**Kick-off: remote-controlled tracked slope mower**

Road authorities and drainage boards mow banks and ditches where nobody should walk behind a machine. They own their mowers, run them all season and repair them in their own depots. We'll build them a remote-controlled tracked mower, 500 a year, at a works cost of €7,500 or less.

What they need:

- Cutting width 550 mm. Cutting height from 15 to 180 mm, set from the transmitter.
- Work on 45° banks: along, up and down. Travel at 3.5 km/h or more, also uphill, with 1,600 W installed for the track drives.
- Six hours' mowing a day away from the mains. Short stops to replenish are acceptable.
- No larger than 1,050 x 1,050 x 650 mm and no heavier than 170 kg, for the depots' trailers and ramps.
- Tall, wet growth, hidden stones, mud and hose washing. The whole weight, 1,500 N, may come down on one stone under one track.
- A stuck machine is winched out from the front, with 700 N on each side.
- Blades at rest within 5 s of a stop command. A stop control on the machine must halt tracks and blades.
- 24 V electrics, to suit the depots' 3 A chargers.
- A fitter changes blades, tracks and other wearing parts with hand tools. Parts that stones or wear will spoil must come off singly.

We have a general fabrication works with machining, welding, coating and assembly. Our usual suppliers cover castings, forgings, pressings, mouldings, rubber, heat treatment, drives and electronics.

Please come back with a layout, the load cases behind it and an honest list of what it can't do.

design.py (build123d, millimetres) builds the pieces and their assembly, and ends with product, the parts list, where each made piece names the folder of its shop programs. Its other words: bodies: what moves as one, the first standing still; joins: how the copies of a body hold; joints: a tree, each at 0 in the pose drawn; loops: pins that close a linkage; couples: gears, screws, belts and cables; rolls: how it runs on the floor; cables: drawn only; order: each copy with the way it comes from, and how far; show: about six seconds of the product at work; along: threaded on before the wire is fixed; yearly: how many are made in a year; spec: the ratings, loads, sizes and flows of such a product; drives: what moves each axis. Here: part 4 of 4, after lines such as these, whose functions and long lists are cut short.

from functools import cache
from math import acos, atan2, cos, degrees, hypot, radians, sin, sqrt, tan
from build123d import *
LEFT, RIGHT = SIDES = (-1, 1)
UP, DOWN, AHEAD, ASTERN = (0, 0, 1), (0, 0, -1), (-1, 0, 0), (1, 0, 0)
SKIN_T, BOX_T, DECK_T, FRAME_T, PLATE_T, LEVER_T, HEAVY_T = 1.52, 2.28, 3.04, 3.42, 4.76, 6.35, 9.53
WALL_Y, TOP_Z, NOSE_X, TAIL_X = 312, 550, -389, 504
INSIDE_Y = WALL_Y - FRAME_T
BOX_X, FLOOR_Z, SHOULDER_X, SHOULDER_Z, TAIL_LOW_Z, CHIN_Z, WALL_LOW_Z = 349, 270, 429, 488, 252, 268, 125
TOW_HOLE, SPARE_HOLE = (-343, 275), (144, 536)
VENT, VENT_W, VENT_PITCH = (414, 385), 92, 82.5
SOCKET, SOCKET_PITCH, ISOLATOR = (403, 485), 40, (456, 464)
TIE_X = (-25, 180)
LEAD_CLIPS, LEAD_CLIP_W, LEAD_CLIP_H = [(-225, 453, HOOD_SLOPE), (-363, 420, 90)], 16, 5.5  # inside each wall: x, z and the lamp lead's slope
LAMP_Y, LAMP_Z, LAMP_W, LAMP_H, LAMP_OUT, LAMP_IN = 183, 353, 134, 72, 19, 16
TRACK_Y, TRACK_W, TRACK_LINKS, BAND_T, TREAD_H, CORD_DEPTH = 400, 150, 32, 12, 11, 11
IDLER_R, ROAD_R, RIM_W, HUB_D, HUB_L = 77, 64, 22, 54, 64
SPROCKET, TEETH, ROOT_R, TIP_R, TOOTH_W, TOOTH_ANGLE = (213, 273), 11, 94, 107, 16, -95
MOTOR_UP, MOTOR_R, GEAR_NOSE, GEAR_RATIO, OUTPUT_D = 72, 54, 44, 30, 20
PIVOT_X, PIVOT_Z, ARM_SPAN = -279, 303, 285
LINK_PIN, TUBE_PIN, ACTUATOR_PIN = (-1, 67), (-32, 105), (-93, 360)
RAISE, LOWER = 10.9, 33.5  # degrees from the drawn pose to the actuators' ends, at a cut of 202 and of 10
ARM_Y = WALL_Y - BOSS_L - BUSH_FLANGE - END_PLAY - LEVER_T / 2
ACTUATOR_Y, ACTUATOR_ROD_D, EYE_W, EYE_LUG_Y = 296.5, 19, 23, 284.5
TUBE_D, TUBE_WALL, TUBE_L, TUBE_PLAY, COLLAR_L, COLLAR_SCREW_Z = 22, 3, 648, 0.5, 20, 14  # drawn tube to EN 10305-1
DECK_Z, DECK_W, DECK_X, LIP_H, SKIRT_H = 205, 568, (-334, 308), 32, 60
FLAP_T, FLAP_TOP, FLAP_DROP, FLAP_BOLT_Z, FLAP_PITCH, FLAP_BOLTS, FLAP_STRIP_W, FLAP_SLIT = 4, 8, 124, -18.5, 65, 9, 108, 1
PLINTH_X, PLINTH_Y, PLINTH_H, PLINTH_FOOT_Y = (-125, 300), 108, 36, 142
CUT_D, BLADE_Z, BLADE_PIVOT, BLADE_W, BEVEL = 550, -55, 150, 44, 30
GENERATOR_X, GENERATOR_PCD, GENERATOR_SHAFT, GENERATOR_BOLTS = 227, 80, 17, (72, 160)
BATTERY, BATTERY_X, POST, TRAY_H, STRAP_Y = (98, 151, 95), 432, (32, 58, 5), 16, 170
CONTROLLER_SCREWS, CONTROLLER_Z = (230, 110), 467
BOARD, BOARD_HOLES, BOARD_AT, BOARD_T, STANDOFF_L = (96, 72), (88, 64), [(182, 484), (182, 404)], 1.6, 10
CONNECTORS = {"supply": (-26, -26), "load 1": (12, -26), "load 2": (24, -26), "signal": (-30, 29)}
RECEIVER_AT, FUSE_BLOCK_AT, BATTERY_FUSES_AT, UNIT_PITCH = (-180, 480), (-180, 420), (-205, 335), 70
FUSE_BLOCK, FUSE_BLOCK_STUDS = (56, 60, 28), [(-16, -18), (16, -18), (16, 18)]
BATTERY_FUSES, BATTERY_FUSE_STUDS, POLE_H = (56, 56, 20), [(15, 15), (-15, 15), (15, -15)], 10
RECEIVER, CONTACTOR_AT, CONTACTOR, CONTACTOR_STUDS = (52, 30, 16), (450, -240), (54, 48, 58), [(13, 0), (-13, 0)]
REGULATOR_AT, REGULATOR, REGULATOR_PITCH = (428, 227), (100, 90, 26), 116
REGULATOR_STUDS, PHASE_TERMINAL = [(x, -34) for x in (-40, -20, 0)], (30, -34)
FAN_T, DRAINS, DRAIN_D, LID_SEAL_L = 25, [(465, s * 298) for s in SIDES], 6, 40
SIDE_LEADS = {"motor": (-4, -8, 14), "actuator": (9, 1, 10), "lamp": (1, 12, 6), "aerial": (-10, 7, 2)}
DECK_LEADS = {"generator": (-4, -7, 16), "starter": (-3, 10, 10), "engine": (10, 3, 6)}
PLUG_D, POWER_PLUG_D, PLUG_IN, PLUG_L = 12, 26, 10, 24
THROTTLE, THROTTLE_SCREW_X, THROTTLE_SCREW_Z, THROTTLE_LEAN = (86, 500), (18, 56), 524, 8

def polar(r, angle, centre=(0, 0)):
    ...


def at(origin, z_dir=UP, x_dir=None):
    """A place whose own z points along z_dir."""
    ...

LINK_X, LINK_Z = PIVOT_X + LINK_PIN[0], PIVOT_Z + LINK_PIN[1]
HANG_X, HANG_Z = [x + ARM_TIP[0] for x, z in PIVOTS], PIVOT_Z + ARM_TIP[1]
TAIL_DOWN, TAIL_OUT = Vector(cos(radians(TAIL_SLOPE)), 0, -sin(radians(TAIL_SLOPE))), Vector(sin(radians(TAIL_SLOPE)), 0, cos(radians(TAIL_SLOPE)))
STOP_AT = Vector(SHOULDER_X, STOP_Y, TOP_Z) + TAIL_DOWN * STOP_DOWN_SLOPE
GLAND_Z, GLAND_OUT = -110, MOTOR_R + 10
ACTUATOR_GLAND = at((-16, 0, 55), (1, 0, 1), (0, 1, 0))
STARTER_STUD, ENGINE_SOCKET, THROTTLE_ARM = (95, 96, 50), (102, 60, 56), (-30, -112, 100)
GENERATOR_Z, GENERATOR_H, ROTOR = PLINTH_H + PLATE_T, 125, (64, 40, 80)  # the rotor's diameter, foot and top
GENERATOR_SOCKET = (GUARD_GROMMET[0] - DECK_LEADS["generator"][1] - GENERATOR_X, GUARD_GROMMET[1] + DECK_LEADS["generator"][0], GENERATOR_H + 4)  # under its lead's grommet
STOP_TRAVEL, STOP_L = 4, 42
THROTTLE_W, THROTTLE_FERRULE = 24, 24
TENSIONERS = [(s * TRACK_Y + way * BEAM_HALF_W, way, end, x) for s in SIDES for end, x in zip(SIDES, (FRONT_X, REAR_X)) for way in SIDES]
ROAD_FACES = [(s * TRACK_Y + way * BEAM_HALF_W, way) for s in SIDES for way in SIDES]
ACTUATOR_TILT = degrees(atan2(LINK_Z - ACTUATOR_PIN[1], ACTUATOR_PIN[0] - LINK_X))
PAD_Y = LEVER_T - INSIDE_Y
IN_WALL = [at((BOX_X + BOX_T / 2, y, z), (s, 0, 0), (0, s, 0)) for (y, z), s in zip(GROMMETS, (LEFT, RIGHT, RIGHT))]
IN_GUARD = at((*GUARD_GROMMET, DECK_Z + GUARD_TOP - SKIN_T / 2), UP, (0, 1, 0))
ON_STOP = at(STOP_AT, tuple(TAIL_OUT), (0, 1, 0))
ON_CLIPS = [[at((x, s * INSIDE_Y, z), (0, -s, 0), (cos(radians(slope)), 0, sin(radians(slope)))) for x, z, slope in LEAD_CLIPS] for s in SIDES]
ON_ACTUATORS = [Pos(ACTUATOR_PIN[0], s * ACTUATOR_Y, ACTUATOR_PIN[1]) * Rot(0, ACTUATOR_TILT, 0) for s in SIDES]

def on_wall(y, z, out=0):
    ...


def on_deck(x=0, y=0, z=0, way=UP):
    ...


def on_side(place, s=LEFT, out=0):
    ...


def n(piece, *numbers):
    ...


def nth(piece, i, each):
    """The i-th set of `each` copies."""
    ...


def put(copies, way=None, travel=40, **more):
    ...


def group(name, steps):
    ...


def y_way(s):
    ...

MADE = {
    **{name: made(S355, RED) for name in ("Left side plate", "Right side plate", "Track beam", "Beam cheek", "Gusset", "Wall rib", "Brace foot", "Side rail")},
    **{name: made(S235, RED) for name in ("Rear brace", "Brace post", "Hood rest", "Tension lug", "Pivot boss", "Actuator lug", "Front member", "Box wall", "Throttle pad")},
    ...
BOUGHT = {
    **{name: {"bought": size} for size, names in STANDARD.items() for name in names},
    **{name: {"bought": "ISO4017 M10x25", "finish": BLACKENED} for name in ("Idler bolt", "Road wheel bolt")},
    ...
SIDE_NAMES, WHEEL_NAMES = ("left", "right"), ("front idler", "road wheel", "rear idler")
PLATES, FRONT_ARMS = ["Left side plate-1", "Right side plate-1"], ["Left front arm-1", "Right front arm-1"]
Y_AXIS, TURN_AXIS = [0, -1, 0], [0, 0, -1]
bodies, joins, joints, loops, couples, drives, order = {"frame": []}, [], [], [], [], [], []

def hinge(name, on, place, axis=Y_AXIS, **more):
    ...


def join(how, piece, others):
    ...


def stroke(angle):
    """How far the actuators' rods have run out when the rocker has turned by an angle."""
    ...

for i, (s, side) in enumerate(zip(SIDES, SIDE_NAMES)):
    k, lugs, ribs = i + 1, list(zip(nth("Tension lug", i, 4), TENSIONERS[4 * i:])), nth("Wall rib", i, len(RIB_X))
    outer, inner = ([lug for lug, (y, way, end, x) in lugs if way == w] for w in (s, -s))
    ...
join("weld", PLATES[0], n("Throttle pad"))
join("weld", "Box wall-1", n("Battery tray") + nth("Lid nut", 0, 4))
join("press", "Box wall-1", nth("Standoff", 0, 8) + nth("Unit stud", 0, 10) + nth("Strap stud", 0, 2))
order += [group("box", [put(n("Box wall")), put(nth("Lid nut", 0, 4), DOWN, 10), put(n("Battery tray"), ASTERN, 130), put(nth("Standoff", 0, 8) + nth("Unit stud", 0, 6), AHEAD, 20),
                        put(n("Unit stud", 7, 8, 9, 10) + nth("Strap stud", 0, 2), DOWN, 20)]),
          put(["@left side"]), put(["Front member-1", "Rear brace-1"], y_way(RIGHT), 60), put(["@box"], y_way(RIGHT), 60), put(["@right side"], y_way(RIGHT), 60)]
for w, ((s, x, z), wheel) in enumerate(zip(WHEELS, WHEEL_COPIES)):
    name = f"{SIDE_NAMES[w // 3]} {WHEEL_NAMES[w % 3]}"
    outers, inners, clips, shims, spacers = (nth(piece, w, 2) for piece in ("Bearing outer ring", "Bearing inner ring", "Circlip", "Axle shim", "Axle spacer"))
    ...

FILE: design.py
for k, (y, way) in enumerate(ROAD_FACES, 1):
    order += [put(n("Road wheel washer", k), y_way(way), 10), put(n("Road wheel bolt", k), y_way(way), 30)]
for k, (y, way, end, x) in enumerate(TENSIONERS, 1):
    inward, nuts, washers = (-end, 0, 0), nth("Tension nut", k - 1, 2), nth("Tension washer", k - 1, 2)
    join("weld", f"Tension block-{k}", n("Tension rod", k))  # the rod's end is ground bare first
    order += [group(f"tensioner {k}", [put(n("Tension block", k)), put(n("Tension rod", k), inward, 10), put(nuts[:1], inward, 70), put(washers[:1], inward, 70),
                                       put(washers[1:], inward, 60), put(nuts[1:], inward, 60)]),
              put(n("Slot ring", k), y_way(way), 10), put([f"@tensioner {k}"], y_way(way), 30), put(n("Idler bolt", k), y_way(way), 30)]

# Track drives: 800 W at 3000 rpm through 30:1 at 90%; 100 rpm moves the track at 4 km/h
for i, (s, side) in enumerate(zip(SIDES, SIDE_NAMES)):
    k, name = i + 1, f"{side} sprocket"
    bodies[name] = [f"{piece}-{k}" for piece in ("Output shaft", "Sprocket key", "Sprocket", "Sprocket washer", "Sprocket nut")]
    hinge(name, "frame", (SPROCKET[0], s * TRACK_Y, SPROCKET[1]))
    drives.append({"joint": name, "by": [f"Gear case-{k}", f"Output shaft-{k}"], "rated": 68, "peak": 130, "speed": 3000 * 6 / GEAR_RATIO, "brake": True})
    order += [put([f"Gear case-{k}", f"Drive motor-{k}", f"Output shaft-{k}"], y_way(s), 200), put(nth("Gearmotor screw", i, 4), y_way(-s), 20),
              put(n("Sprocket key", k), (cos(radians(TOOTH_ANGLE)), 0, sin(radians(TOOTH_ANGLE))), 15), put(n("Sprocket", k), y_way(s), 80),
              put(n("Sprocket washer", k), y_way(s), 25), put(n("Sprocket nut", k), y_way(s), 25)]

# Electrics box
WALL_GROMMETS = n("Grommet", 1, 2) + n("Harness grommet")
for i, s in enumerate(SIDES):
    order += [put(n("Vent filter", i + 1), y_way(s), 15), put(nth(("Vent screw", "Fan screw")[i], 0, 4), y_way(s), 45),
              *([put(n("Fan"), y_way(-s))] if s == RIGHT else []), put(nth("Vent nut", i, 4), y_way(-s), 10)]
order += [put(["Receiver-1", "Fuse block-1", "Battery fuses-1"], ASTERN, 160), put(nth("Unit nut", 0, 6), ASTERN, 160),
          put(["Contactor-1", "Charge regulator-1"], path=[[0, 0, 12], [130, 0, 0]]), put(n("Unit nut", 7, 8, 9, 10), path=[[0, 0, 90], [140, 0, 0]]),
          put(WALL_GROMMETS, AHEAD, 15), put(n("Motor controller"), ASTERN, 170), put(nth("Controller screw", 0, 4), AHEAD, 15),
          put(nth("Relay board", 0, 2), ASTERN, 160), put(nth("Board screw", 0, 8), ASTERN, 160),
          put(n("Tray pad", 1, 2), UP, 20), *[put(n("Battery", k), path=[[0, 0, 20], [130, 0, 0]]) for k in (1, 2)],
          group("strap", [put(n("Battery strap")), put(n("Strap pad"), DOWN, 110)]), put(["@strap"], path=[[0, 0, 15], [130, 0, 0]]), put(nth("Strap nut", 0, 2), UP, 15),
          put(n("Charging socket"), y_way(LEFT)), put(nth("Socket screw", 0, 2), y_way(LEFT), 15),
          put(["Isolator-1", "Isolator knob-1"], y_way(LEFT), 60), put(n("Isolator nut"), y_way(RIGHT), 50),
          put(["Throttle-1", "Throttle lever-1"], y_way(RIGHT)), put(nth("Throttle washer", 0, 2), y_way(RIGHT), 10), put(nth("Throttle screw", 0, 2), y_way(RIGHT))]
join("glue", "Battery strap-1", n("Strap pad"))
join("glue", "Battery tray-1", n("Tray pad", 1, 2))
bodies.update({"isolator": ["Isolator knob-1"], "stop button": ["Stop button-1"], "throttle": ["Throttle lever-1"]})
hinge("isolator", "frame", (ISOLATOR[0], -WALL_Y, ISOLATOR[1]), range=[0, 90], holds_by=["Isolator-1", "Isolator knob-1"])
hinge("throttle", "frame", (THROTTLE[0], PAD_Y, THROTTLE[1]), range=[-20, 40], holds_by=["Throttle-1", "Throttle lever-1"])
joints.append({"name": "stop button", "type": "slide", "on": "frame", "moves": "stop button", "at": list(STOP_AT), "axis": list(-TAIL_OUT), "range": [0, STOP_TRAVEL],
               "holds_by": ["Stop switch-1", "Stop button-1"]})

# Lift: two actuators push the rocker; tie rods and the deck close a parallelogram on each side
bodies["rocker"] = FRONT_ARMS + ["Cross tube-1"] + nth("Link spacer", 0, 6) + n("Pivot washer", 1, 3) + n("Pivot nut", 1, 3) + [
    copy for piece in ("Outer lever", "Tube collar", "Collar screw", "Front pivot pin", "Link bolt", "Link washer", "Link nut") for copy in n(piece, 1, 2)]
hinge("rocker", "frame", (PIVOT_X, 0, PIVOT_Z), range=[-LOWER, RAISE])
hinge("deck", "rocker", (HANG_X[0], 0, HANG_Z))
for i, (s, side) in enumerate(zip(SIDES, SIDE_NAMES)):
    k, out, inward = i + 1, y_way(s), y_way(-s)
    bushes, spacers, clevises, locks = nth("Pivot bush", i, 4), nth("Link spacer", i, 3), nth("Clevis", i, 2), nth("Tie rod nut", i, 2)
    bodies[f"{side} rear arm"] = n("Rear arm", k) + n("Rear pivot pin", k) + n("Pivot washer", 2 * k) + n("Pivot nut", 2 * k)
    bodies[f"{side} tie rod"] = n("Tie rod", k) + clevises + locks + n("Clevis pin", k) + n("Clevis clip", k)
    bodies[f"{side} actuator"], bodies[f"{side} lift"] = n("Actuator", k), n("Actuator rod", k)
    hinge(f"{side} rear arm", "frame", (PIVOT_X + ARM_SPAN, s * ARM_Y, PIVOT_Z))
    hinge(f"{side} tie rod", "rocker", (LINK_X, s * ARM_Y, LINK_Z))
    hinge(f"{side} actuator", "frame", (ACTUATOR_PIN[0], s * ACTUATOR_Y, ACTUATOR_PIN[1]))
    joints.append({"name": f"{side} lift", "type": "slide", "on": f"{side} actuator", "moves": f"{side} lift", "at": [LINK_X, s * ACTUATOR_Y, LINK_Z],
                   "axis": [-cos(radians(ACTUATOR_TILT)), 0, sin(radians(ACTUATOR_TILT))], "range": [stroke(-LOWER), stroke(RAISE)]})
    loops += [{"between": [f"{side} lift", "rocker"], "at": [LINK_X, s * ACTUATOR_Y, LINK_Z], "axis": Y_AXIS},
              {"between": [f"{side} tie rod", f"{side} rear arm"], "at": [LINK_X + ARM_SPAN, s * ARM_Y, LINK_Z], "axis": Y_AXIS},
              {"between": ["deck", f"{side} rear arm"], "at": [HANG_X[1], s * ARM_Y, HANG_Z], "axis": Y_AXIS}]
    drives.append({"joint": f"{side} lift", "by": [f"Actuator-{k}", f"Actuator rod-{k}"], "rated": 1500, "peak": 1800, "speed": 7, "brake": True})
    for b, boss_copy in enumerate(nth("Pivot boss", i, 2)):
        join("press", boss_copy, bushes[2 * b:2 * b + 2])
    join("weld", FRONT_ARMS[i], n("Tube collar", k))
    join("press", f"Outer lever-{k}", n("Front pivot pin", k))
    join("snap", f"Actuator pin-{k}", n("Actuator clip", k))
    join("snap", f"Clevis pin-{k}", n("Clevis clip", k))
    order += [put(bushes[0::2], out, 20), put(bushes[1::2], inward, 20),
              group(f"{side} front arm", [put([FRONT_ARMS[i]]), put(n("Tube collar", k), inward)]), put([f"@{side} front arm"], inward),
              put(n("Rear arm", k), path=[[0, -s * 140, 0], [0, 0, 300]]), put([f"Actuator-{k}", f"Actuator rod-{k}"], path=[[-24, 0, 0], [0, s * 60, 0]]), put(n("Actuator pin", k), out),
              put(n("Actuator clip", k), UP, 12),
              group(f"{side} tie rod", [put(n("Tie rod", k)), put(locks[:1], AHEAD, 25), put(clevises[:1], AHEAD, 20), put(locks[1:], ASTERN, 25), put(clevises[1:], ASTERN, 20)]),
              put([f"@{side} tie rod"], UP, 70), put(n("Clevis pin", k), path=[[0, s * 21, 0], [0, 0, 42], [0, s * 60, 0]]), put(n("Clevis clip", k), UP, 12),
              put(spacers[1:2], UP, 30), put(spacers[2:], UP, 30), put(spacers[:1], out, 20),
              group(f"{side} lever", [put(n("Outer lever", k)), put(n("Front pivot pin", k), out, 85)]), put([f"@{side} lever"], out, 85),
              put(n("Rear pivot pin", k), out, 85), put(nth("Pivot washer", i, 2), inward, 20), put(nth("Pivot nut", i, 2), inward, 20),
              put(n("Link bolt", k), out, 90), put(n("Link washer", k), inward, 20), put(n("Link nut", k), inward, 20)]
order += [put(n("Cross tube"), y_way(LEFT), TUBE_L), put(nth("Collar screw", 0, 2), UP, 15)]

# Deck, engine and cutter
bodies["deck"] = [copy for piece, count in (
    ("Deck", 1), ("Belt cover", 1), ("Hatch nut", 4), ("Hatch bolt", 4), ("Slot nut", 4), ("Guard nut", 4), ("Deck lug", 4), ("Deck pin", 4), ("Wear pad", 4), ("Pad screw", 8),
    ("Flap", 1), ("Rear flap", 1), ("Flap bar", 2), ("Skid", 4), ("Skid foot", 4), ("Skid bolt", 8), ("Flap bolt", 18), ("Plinth", 1), ("Plinth end", 2), ("Plinth bolt", 6), ("Plinth nut", 6),
    ("Engine", 1), ("Engine cowl", 1), ("Silencer", 1), ("Engine plug", 1), ("Tailpipe", 1), ("Tailpipe screw", 1), ("Engine bolt", 3),
    ("Jack lug", 1), ("Jack screw", 1), ("Jack nut", 1), ("Generator plate", 1), ("Generator", 1), ("Generator plug", 1), ("Generator screw", 4), ("Slot washer", 4), ("Slot bolt", 4),
    ("Belt", 1), ("Generator guard", 1), ("Guard grommet", 1), ("Guard bolt", 4)) for copy in nth(piece, 0, count)]
bodies["cutter"] = [f"{piece}-1" for piece in ("Crankshaft", "Crank key", "Engine pulley", "Cutter hub", "Hub washer", "Hub bolt", "Blade carrier")] + [
    copy for piece in ("Carrier bolt", "Blade pin", "Blade nut") for copy in n(piece, 1, 2)]
bodies["generator"] = [f"{piece}-1" for piece in ("Generator shaft", "Generator key", "Generator pulley", "Pulley washer", "Pulley screw")]
hinge("cutter", "deck", (0, 0, DECK_Z), TURN_AXIS)
hinge("generator", "deck", (GENERATOR_X, 0, DECK_Z), TURN_AXIS)
for k, s in enumerate(SIDES, 1):
    bodies[f"blade {k}"] = n("Blade", k)
    hinge(f"blade {k}", "cutter", (s * BLADE_PIVOT, 0, DECK_Z + BLADE_Z), TURN_AXIS, holds_by="load")
couples.append({"follows": "generator", "drive": "cutter", "between": ["Generator pulley-1", "Engine pulley-1"], "belt": "Belt-1"})
# Net torque; the engine's 6.6 kW is its gross rating. Its flywheel brake and its own drag, 10 N m together, stop 0.075 kg m2 from 3000 rpm in 2.4 s
drives.append({"joint": "cutter", "by": ["Engine-1", "Crankshaft-1"], "rated": 13, "peak": 14, "speed": 3000 * 6, "brake": True})
join("weld", "Deck-1", nth("Deck lug", 0, 4) + nth("Hatch nut", 0, 4))
for k in range(1, 5):
    join("weld", f"Skid-{k}", n("Skid foot", k))
join("weld", "Blade carrier-1", n("Blade nut", 1, 2))
join("snap", "Generator guard-1", n("Guard grommet"))
join("weld", "Plinth-1", nth("Plinth end", 0, 2) + nth("Slot nut", 0, 4) + nth("Guard nut", 0, 4) + n("Jack lug"))
order += [
    group("generator", [put(["Generator-1", "Generator shaft-1"]), put(n("Generator plate"), DOWN), put(nth("Generator screw", 0, 4), DOWN, 20), put(n("Generator key"), ASTERN, 12),
                        put(n("Generator pulley"), DOWN, 30), put(n("Pulley washer"), DOWN, 10), put(n("Pulley screw"), DOWN, 20)]),
    group("power unit", [put(n("Plinth")), put(nth("Slot nut", 0, 4), DOWN), put(nth("Guard nut", 0, 2), y_way(RIGHT), 10), put(nth("Guard nut", 1, 2), y_way(LEFT), 10),
                         put(nth("Plinth end", 0, 2), DOWN), put(n("Jack lug"), UP), put(n("Jack nut"), AHEAD, 15), put(n("Jack screw"), AHEAD, 50),
                         put(["Engine-1", "Engine cowl-1", "Silencer-1", "Crankshaft-1"], UP, 100), put(n("Engine plug"), ASTERN, 15),
                         put(nth("Engine bolt", 0, 3), DOWN, 25), put(n("Crank key"), ASTERN, 15), put(n("Engine pulley"), DOWN, 80), put(["@generator"], UP, 50),
                         put(nth("Slot washer", 0, 4), UP, 10), put(nth("Slot bolt", 0, 4), UP, 20), put(n("Generator plug"), UP, 15),
                         put(n("Belt"), in_place="wound")]),  # it is endless, and is laid over the pulleys with the generator slid ahead
    group("cutter bar", [put(n("Blade carrier")), put(n("Blade nut", 1, 2), UP, 10), put(n("Blade", 1, 2), DOWN, 15), put(n("Blade pin", 1, 2), DOWN)]),
    *[group(f"skid {k}", [put(n("Skid", k)), put(n("Skid foot", k), AHEAD, 20)]) for k in range(1, 5)],
    group("deck", [put(n("Deck")), put(nth("Hatch nut", 0, 4), UP, 10), put(nth("Deck lug", 0, 4), UP),
                   *[put(nth(piece, i, each), y_way(s), 15) for piece, each in (("Wear pad", 2), ("Pad screw", 4)) for i, s in enumerate(SIDES)],
                   put(["Flap-1", "Rear flap-1"], DOWN), put(n("Flap bar"), DOWN, 130), put(n("Flap bar", 2), DOWN, 60),
                   put(nth("Flap bolt", 0, FLAP_BOLTS), AHEAD, 20), put(nth("Flap bolt", 1, FLAP_BOLTS), ASTERN, 20),
                   put([f"@skid {k}" for k in range(1, 5)], DOWN, 130), put(nth("Skid bolt", 0, 8), ASTERN, 20), put(["@power unit"], UP, 70),
                   put(nth("Plinth nut", 0, 6), UP, 20), put(nth("Plinth bolt", 0, 6), DOWN, 25), put(n("Tailpipe"), DOWN, 90), put(n("Tailpipe screw"), y_way(RIGHT), 15),
                   put(n("Belt cover"), DOWN, 70), put(nth("Hatch bolt", 0, 4), DOWN, 20), put(n("Cutter hub"), DOWN, 70),
                   put(["@cutter bar"], DOWN), put(n("Carrier bolt", 1, 2), DOWN, 25), put(n("Hub washer"), DOWN, 15), put(n("Hub bolt"), DOWN),
                   put(n("Generator guard"), UP, 200), put(n("Guard grommet"), UP, 15),
                   put(nth("Guard bolt", 0, 2), y_way(LEFT), 20), put(nth("Guard bolt", 1, 2), y_way(RIGHT), 20)]),
    put(["@deck"], DOWN, 450)]
for i, s in enumerate(SIDES):
    order.append(put(nth("Deck pin", i, 2), path=[[0, -s * 30, 0], [15, 0, 0], [0, 0, 400]]))
    join("tie", PLATES[i], nth("Cable tie", i, 2))
order += [put(n("Track", 1, 2), in_place="wound"),  # each is endless, and is levered over its slackened idlers
          put(nth("Cable tie", 0, 4), in_place="tied")]

# Covers
join("weld", "Hood-1", nth("Hood nut", 0, 10))
join("weld", "Rear cover-1", nth("Cover nut", 0, 6))
join("snap", "Box wall-1", WALL_GROMMETS)
for i, side in enumerate(SIDE_NAMES):
    join("glue", f"{side.title()} side plate-1", n("Cover seal", i + 1) + nth("Cable clip", i, len(LEAD_CLIPS)))
    join("weld", f"Lamp bracket-{i + 1}", nth("Bracket nut", i, 4))
    join("glue", f"Lamp-{i + 1}", n("Lamp lens", i + 1))
    order.append(group(f"{side} lamp", [put(n("Lamp bracket", i + 1)), put(nth("Bracket nut", i, 4), ASTERN, 10), put(n("Lamp", i + 1) + n("Lamp lens", i + 1), AHEAD, 20),
                                        put(nth("Lamp screw", i, 2), ASTERN, 15), put(n("Lamp plug", i + 1), ASTERN, 20)]))
order += [
    group("hood", [put(n("Hood")), put(nth("Hood nut", 0, 5), y_way(RIGHT), 10), put(nth("Hood nut", 1, 5), y_way(LEFT), 10),
                   put(["@left lamp", "@right lamp"], ASTERN), put(n("Lamp guard", 1, 2), AHEAD), put(nth("Nose screw", 0, 8), AHEAD, 20)]),
    group("rear cover", [put(n("Rear cover")), put(nth("Cover nut", 0, 3), y_way(RIGHT), 10), put(nth("Cover nut", 1, 3), y_way(LEFT), 10),
                         put(["Stop switch-1", "Stop button-1"], TAIL_OUT, 50), put(n("Stop nut"), -TAIL_OUT, 50), put(n("Stop plug"), -TAIL_OUT, 15)]),
    *[put(n("Cover seal", i + 1) + nth("Cable clip", i, len(LEAD_CLIPS)), y_way(-s), 15) for i, s in enumerate(SIDES)],
    put(["@hood"], (-1, 0, 1), 120), put(["@rear cover"], TAIL_OUT, 120), put(nth("Lid screw", 0, 4), UP, 15)]
for i, s in enumerate(SIDES):
    order.append(put(nth("Hood screw", i, 5) + nth("Cover screw", i, 3), y_way(s), 20))


def held(place, body="frame"):
    """A point where a plug, gland, grommet or tie holds a cable along the place's z."""
    return {"on": body, "at": place.position, "way": Plane(place).z_dir}


def cable(d, points, finish="black rubber"):
    """A smooth run through held points, and loose ones (x, y, z) on the frame or (x, y, z, body)."""
    stops = [p if isinstance(p, dict) else {"on": p[3] if len(p) > 3 else "frame", "at": Vector(*p[:3])} for p in points]
    run = []
    for i, stop in enumerate(stops):
        onward = (stops[min(i + 1, len(stops) - 1)]["at"] - stops[max(i - 1, 0)]["at"]).normalized()
        way = stop.get("way", onward)
        run.append([stop["on"], *([round(v, 3) for v in vector] for vector in (stop["at"], way if way.dot(onward) > 0 else -way))])
    return {"d": d, "finish": finish, "through": run}


def through(grommet, lead, body="frame"):
    x, y, d = {**SIDE_LEADS, **DECK_LEADS}[lead]
    return held(grommet * Pos(x, y, 0), body)


def plugged(mouth, body="frame", off=(0, 0)):
    return held(mouth * Pos(*off, PLUG_L - PLUG_IN), body)


def on_board(k, connector):
    return held(on_wall(*BOARD_AT[k], STANDOFF_L - BOX_T + BOARD_T) * Pos(*CONNECTORS[connector], 7 if connector == "signal" else 12))


def terminal(y):
    return held(on_wall(y, CONTROLLER_Z - 51, 54))


def poles(place, high, studs):
    return [tuple((place * Pos(x, y, high)).position) for x, y in studs]


RED_WIRE = "#c01818 rubber"
PLUS, LINK_A, LINK_B, MINUS = [(BATTERY_X + POST[0], s * BATTERY[1] / 2 + k * POST[1], FLOOR_Z + SKIN_T + BATTERY[2] + POST[2] + 2) for s in SIDES for k in SIDES]
FUSES_IN, MAIN_OUT, CHARGE_FUSE = poles(on_wall(*BATTERY_FUSES_AT), BATTERY_FUSES[2] + POLE_H, BATTERY_FUSE_STUDS)
SOCKET_FUSE, = poles(on_wall(*BATTERY_FUSES_AT), BATTERY_FUSES[2], [(-15, -15)])
BLOCK_IN, MINUS_BAR, STARTER_FUSE = poles(on_wall(*FUSE_BLOCK_AT), FUSE_BLOCK[2] + POLE_H, FUSE_BLOCK_STUDS)
LIFT_FUSE, RUN_FUSE = poles(on_wall(*FUSE_BLOCK_AT), FUSE_BLOCK[2], [(-4, 18), (-18, 18)])
SWITCH_OUT, SWITCH_IN = poles(on_side(ISOLATOR), -46, [(-9, 0), (9, 0)])
SOCKET_MINUS, SOCKET_PLUS = poles(on_side(SOCKET), -26, [(-5, 0), (5, 0)])
CONTACTOR_IN, CONTACTOR_OUT = poles(Pos(*CONTACTOR_AT, FLOOR_Z), CONTACTOR[2] + POLE_H, CONTACTOR_STUDS)
COIL_PLUS, COIL_MINUS = poles(Pos(*CONTACTOR_AT, FLOOR_Z), 45, [(s * 12, CONTACTOR[1] / 2) for s in (1, -1)])
ON_REGULATOR = Pos(*REGULATOR_AT, FLOOR_Z)
CHARGE_PLUS, LOAD_MINUS, CHARGE_MINUS, PHASES = poles(ON_REGULATOR, REGULATOR[2] + POLE_H, REGULATOR_STUDS + [PHASE_TERMINAL])
PROBE_OUT, FAN_OUT = poles(ON_REGULATOR, 16, [(REGULATOR[0] / 2, y) for y in (-20, 25)])
CHANNELS = poles(on_wall(*RECEIVER_AT), RECEIVER[2], [(y, 0) for y in (-4, 6, 16)])
AERIALS = poles(on_wall(*RECEIVER_AT), RECEIVER[2], [(-20, 8), (20, 10)])
STOP_PINS = [plugged(ON_STOP * at((0, 0, -STOP_L), DOWN), off=polar(2.5, angle)) for angle in (90, 210, 330)]
ON_ENGINE = on_deck(z=PLINTH_H)
TO_DECK = {lead: [through(IN_WALL[2], lead), through(IN_GUARD, lead, "deck")] for lead in DECK_LEADS}

# Rails
#   24 V battery, 150 A   two 12 V 12.5 Ah batteries in series > battery fuse 150 A > isolator > contactor; 25 mm2
#   28 V charge, 80 A     generator, three phases of 10 mm2 in a 16 mm conduit > regulator > battery fuse 100 A; 16 mm2. The generator gives 90 A at most into a short.
#                         All returns meet on the regulator's load stud, so that its shunt sees only the batteries' current, and holds it to 3.5 A;
#                         its probe on a battery lowers the voltage as they warm
#   mains charger, 3 A    charging socket > battery fuse 5 A; 2 x 1.5 mm2
#   24 V drive, 140 A     contactor > motor controller; 25 mm2
#   24 V auxiliary, 60 A  contactor > fuse block: 60 A starter, 15 A lift board, 5 A run circuit; their returns meet on its minus bar; 10 mm2
#   5 V, 1 A              the motor controller's regulator > receiver and Hall sensors; each relay board has a 5 V regulator of its own
# Loads and inputs
#   track motors, 2       37 A rated, 70 A peak: one controller channel each; a 14 mm conduit holds three phases of 6 mm2, five Hall wires and the brake's pair
#   brakes, 2             0.6 A: the controller's brake outputs; springs apply them when the controller's enable or its rail falls
#   lift actuators, 2     3 A each, 12 A to start: a plug each on relay board 1, which reverses them; their limit switches are inside them; 2 x 1.5 mm2
#   engine                relay board 2: one relay holds the run relay in and the flywheel brake off, and when it falls the ignition is earthed and the brake applied;
#                         the other feeds the starter's solenoid; 2 x 1.5 mm2, returning by the starter's minus
#   starter               50 A, switched by its solenoid: 2 x 6 mm2 from the fuse block
#   lamps, 2              0.5 A each: the controller's lamp output; 2 x 0.75 mm2
#   fans, 3               0.2 A each: on the controller, on the regulator, and behind the right filter, fed by the regulator. That one drives 45 m3/h through the box,
#                         which takes their 150 W away with a rise of 10 K
#   receiver              two channels to the controller, two to each relay board; without a signal all six fall to stop. Its two aerials stand outside the box,
#                         square to each other in the open-topped engine bay
#   contactor coil        0.25 A: the contactor's own 2 A fuse > stop button, first contact > coil > minus bar; 0.75 mm2
#   run circuit           fuse 5 A > stop button, second contact > the controller's enable and relay board 2; 1.5 mm2
#   stop button           drops the contactor and opens the run circuit, so that tracks and blades are braked even while the motors regenerate downhill;
#                         all start again only from the transmitter
# The three leads to the deck hang in a loop of over 400 between their grommets, which are 335 apart at most, at the lowest cut
cables = [
    cable(9, [LINK_A, LINK_B]),
    cable(9, [PLUS, (437, -173, 389), (407, -191, 375), FUSES_IN], RED_WIRE),
    cable(9, [MAIN_OUT, (427, -198, 374), (472, -205, 413), (482, -225, 448), SWITCH_IN], RED_WIRE),
    cable(9, [SWITCH_OUT, (450, -224, 432), (459, -225, 379), CONTACTOR_IN], RED_WIRE),
    cable(9, [CONTACTOR_OUT, (439, -220, 386), (452, -165, 405), (464, -71, 403), (442, -23, 412), terminal(-10)], RED_WIRE),
    cable(9, [terminal(10), (446, 28, 410), (460, 81, 398), (429, 157, 383), (414, 185, 351), LOAD_MINUS]),
    cable(9, [CHARGE_MINUS, (430, 206, 354), (446, 181, 385), MINUS]),
    cable(8, [CHARGE_PLUS, (366, 151, 324), (358, -1, 298), (359, -107, 301), (377, -144, 304), CHARGE_FUSE], RED_WIRE),
    cable(6, [CONTACTOR_OUT, (422, -230, 372), (405, -213, 393), BLOCK_IN], RED_WIRE),
    cable(6, [MINUS_BAR, (406, -126, 385), (364, -67, 361), (367, 119, 342), (386, 169, 329), LOAD_MINUS]),
    cable(3, [SOCKET_PLUS, (407, -271, 458), (401, -247, 381), (383, -228, 337), SOCKET_FUSE], RED_WIRE),
    cable(3, [SOCKET_MINUS, (402, -262, 470), (408, -205, 429), (400, -179, 412), MINUS_BAR]),
    cable(4, [STOP_PINS[0], (413, 22, 452), (467, -64, 448), (489, -155, 408), (470, -200, 336), COIL_PLUS], RED_WIRE),
    cable(3, [COIL_MINUS, (429, -202, 330), (405, -174, 372), MINUS_BAR]),
    cable(3, [RUN_FUSE, (400, -173, 450), (428, -83, 467), (406, 19, 460), STOP_PINS[1]], RED_WIRE),
    cable(3, [STOP_PINS[2], (416, 49, 464), (425, 36, 431), terminal(28)], RED_WIRE),

    cable(5, [terminal(28), (444, 43, 390), (424, 105, 387), (400, 147, 381), on_board(1, "supply")]),
    cable(6, [LIFT_FUSE, (409, -163, 447), (475, -70, 470), (477, 74, 465), (415, 147, 457), on_board(0, "supply")]),
    cable(4, [CHANNELS[2], (395, -142, 469), (426, -91, 447), (427, -45, 427), terminal(-28)]),
    cable(4, [CHANNELS[1], (394, -149, 493), (432, -61, 520), (417, 90, 521), (394, 140, 515), on_board(0, "signal")]),
    cable(4, [CHANNELS[0], (399, -160, 484), (454, -70, 489), (454, 78, 482), (402, 142, 441), on_board(1, "signal")]),
    cable(2, [AERIALS[0], (379, -225, 493), (374, -256, 498), through(IN_WALL[0], "aerial"), (328, -266, 510), (318, -260, 540)]),
    cable(2, [AERIALS[1], (380, -136, 521), (374, -89, 540), (373, 130, 540), (384, 236, 518), (372, 262, 505), through(IN_WALL[1], "aerial"), (325, 255, 504), (318, 220, 516)]),
    cable(3, [PROBE_OUT, (493, 185, 293), (472, 156, 316), (BATTERY_X + 36, BATTERY[1], FLOOR_Z + 50)]),
    cable(3, [FAN_OUT, (485, 266, 306), (477, 285, 336), (VENT[0] + VENT_W / 2, INSIDE_Y - FAN_T / 2, VENT[1] - 25)]),
    cable(16, [PHASES, (458, 211, 370), (425, 234, 403), TO_DECK["generator"][0], (251, 244, 406), (158, 242, 472), (116, 169, 518), (180, 67, 515, "deck"),
               TO_DECK["generator"][1], plugged(on_deck(GENERATOR_X, 0, GENERATOR_Z) * Pos(GENERATOR_SOCKET), "deck")]),
    cable(10, [STARTER_FUSE, (422, -135, 439), (475, -62, 437), (486, 90, 433), (449, 198, 431), (398, 242, 426), TO_DECK["starter"][0], (270, 253, 430),
               (182, 231, 462), (159, 154, 511), (186, 64, 494, "deck"), TO_DECK["starter"][1], (192, 58, 379, "deck"), (156, 87, 315, "deck"),
               held(ON_ENGINE * at(STARTER_STUD, ASTERN), "deck")]),
    cable(6, [on_board(1, "load 1"), (410, 208, 381), (416, 242, 395), (387, 263, 412), TO_DECK["engine"][0], (268, 267, 420), (164, 241, 444), (157, 152, 486),
              (192, 81, 492, "deck"), TO_DECK["engine"][1], (188, 57, 394, "deck"), (160, 60, 322, "deck"), plugged(ON_ENGINE * at(ENGINE_SOCKET, ASTERN), "deck")]),
    cable(5, [held(at((THROTTLE[0] + THROTTLE_FERRULE, PAD_Y + THROTTLE_W / 2, THROTTLE[1]), ASTERN)), (187, -281, 492), (262, -256, 458), (300, -219, 400), (295, -167, 337),
              (247, -132, 286, "deck"), (160, -126, 273, "deck"), (62, -124, 307, "deck"), held(ON_ENGINE * at(THROTTLE_ARM, ASTERN), "deck")]),  # the throttle's Bowden cable
]
for i, (s, side) in enumerate(zip(SIDES, SIDE_NAMES)):
    tied = lambda y, z: [held(at((x, s * y, z), ASTERN)) for x in TIE_X[::-1]]
    over, ahead = (held(place * at((0, 0, LEAD_CLIP_H), ASTERN)) for place in ON_CLIPS[i])
    crossing = [(405, 179, 466), (453, 93, 500), (470, -82, 500), (423, -226, 499)] if s == LEFT else [(413, 232, 466), (403, 276, 485)]
    cables += [
        cable(14, [terminal(s * 66), (463, s * 101, 428), (457, s * 175, 463), (403, s * 249, 484), through(IN_WALL[i], "motor"), (290, s * 258, 484), (233, s * 219, 462),
                   held(at((SPROCKET[0], s * (WALL_Y + GLAND_Z), SPROCKET[1] + MOTOR_UP + GLAND_OUT)))]),
        cable(10, [on_board(0, f"load {i + 1}"), *crossing, through(IN_WALL[i], "actuator"), (305, s * 280, 481), (251, s * 264, 448), *tied(303, 441), (-72, s * 298, 443),
                   held(ON_ACTUATORS[i] * ACTUATOR_GLAND, f"{side} actuator")]),
        cable(6, [terminal(s * 46), (443, s * 64, 436), (433, s * 167, 488), (392, s * 259, 503), through(IN_WALL[i], "lamp"), (290, s * 289, 489), (228, s * 284, 463), *tied(305, 452),
                  (-65, s * 288, 477), (-111, s * 282, 494), (-170, s * 296, 474), over, (-275, s * 294, 446), (-335, s * 294, 445), ahead,
                  (-361, s * 291, 385), (-353, s * 255, 361), (-333, s * 208, 353), plugged(at((NOSE_X + LAMP_IN, s * LAMP_Y, LAMP_Z), ASTERN))])]

TRAVEL = 660  # one turn of the sprockets

product = {
    "name": "Remote-controlled tracked slope mower", "yearly": 500,
    "pieces": {**{name: {"folder": name.lower().replace(" ", "_"), **piece} for name, piece in MADE.items()}, **BOUGHT},
    "bodies": bodies, "joins": joins, "joints": joints, "loops": loops, "couples": couples, "drives": drives, "cables": cables, "order": order,
    "rolls": {"along": [-1, 0, 0], "wheels": []},
    "show": [{"light": True, "move": {"cutter": 720}, "seconds": 1},
             {"move": {"left lift": stroke(10), "right lift": stroke(10), "cutter": 1800}, "seconds": 1},
             {"move": {"left lift": stroke(-14), "right lift": stroke(-14), "cutter": 3240}, "seconds": 1.5},
             {"move": {"roll": TRAVEL, "cutter": 5760, **{f"{side} {wheel}": round(degrees(TRAVEL / (r + CORD_DEPTH))) for side in SIDE_NAMES
                                                         for wheel, r in (("sprocket", ROOT_R), ("road wheel", ROAD_R))}}, "seconds": 2.5, "steady": True}],
    "spec": {"size": [940, 940, 550], "grams": 140000, "volts": 24, "watts": 1600,
             "loads": [*[{"joint": f"{side} sprocket", "newton_metres": 130} for side in SIDE_NAMES], {"joint": "cutter", "newton_metres": 14},
                       *[{"on": plate, "newtons": 700, "way": [-1, 0, 0], "at": [TOW_HOLE[0], s * WALL_Y, TOW_HOLE[1]]} for s, plate in zip(SIDES, PLATES)],
                       *[{"on": f"Road wheel-{k}", "newtons": 1500, "way": [0, 0, 1]} for k in (1, 2)]]},  # the whole machine on one road wheel
}
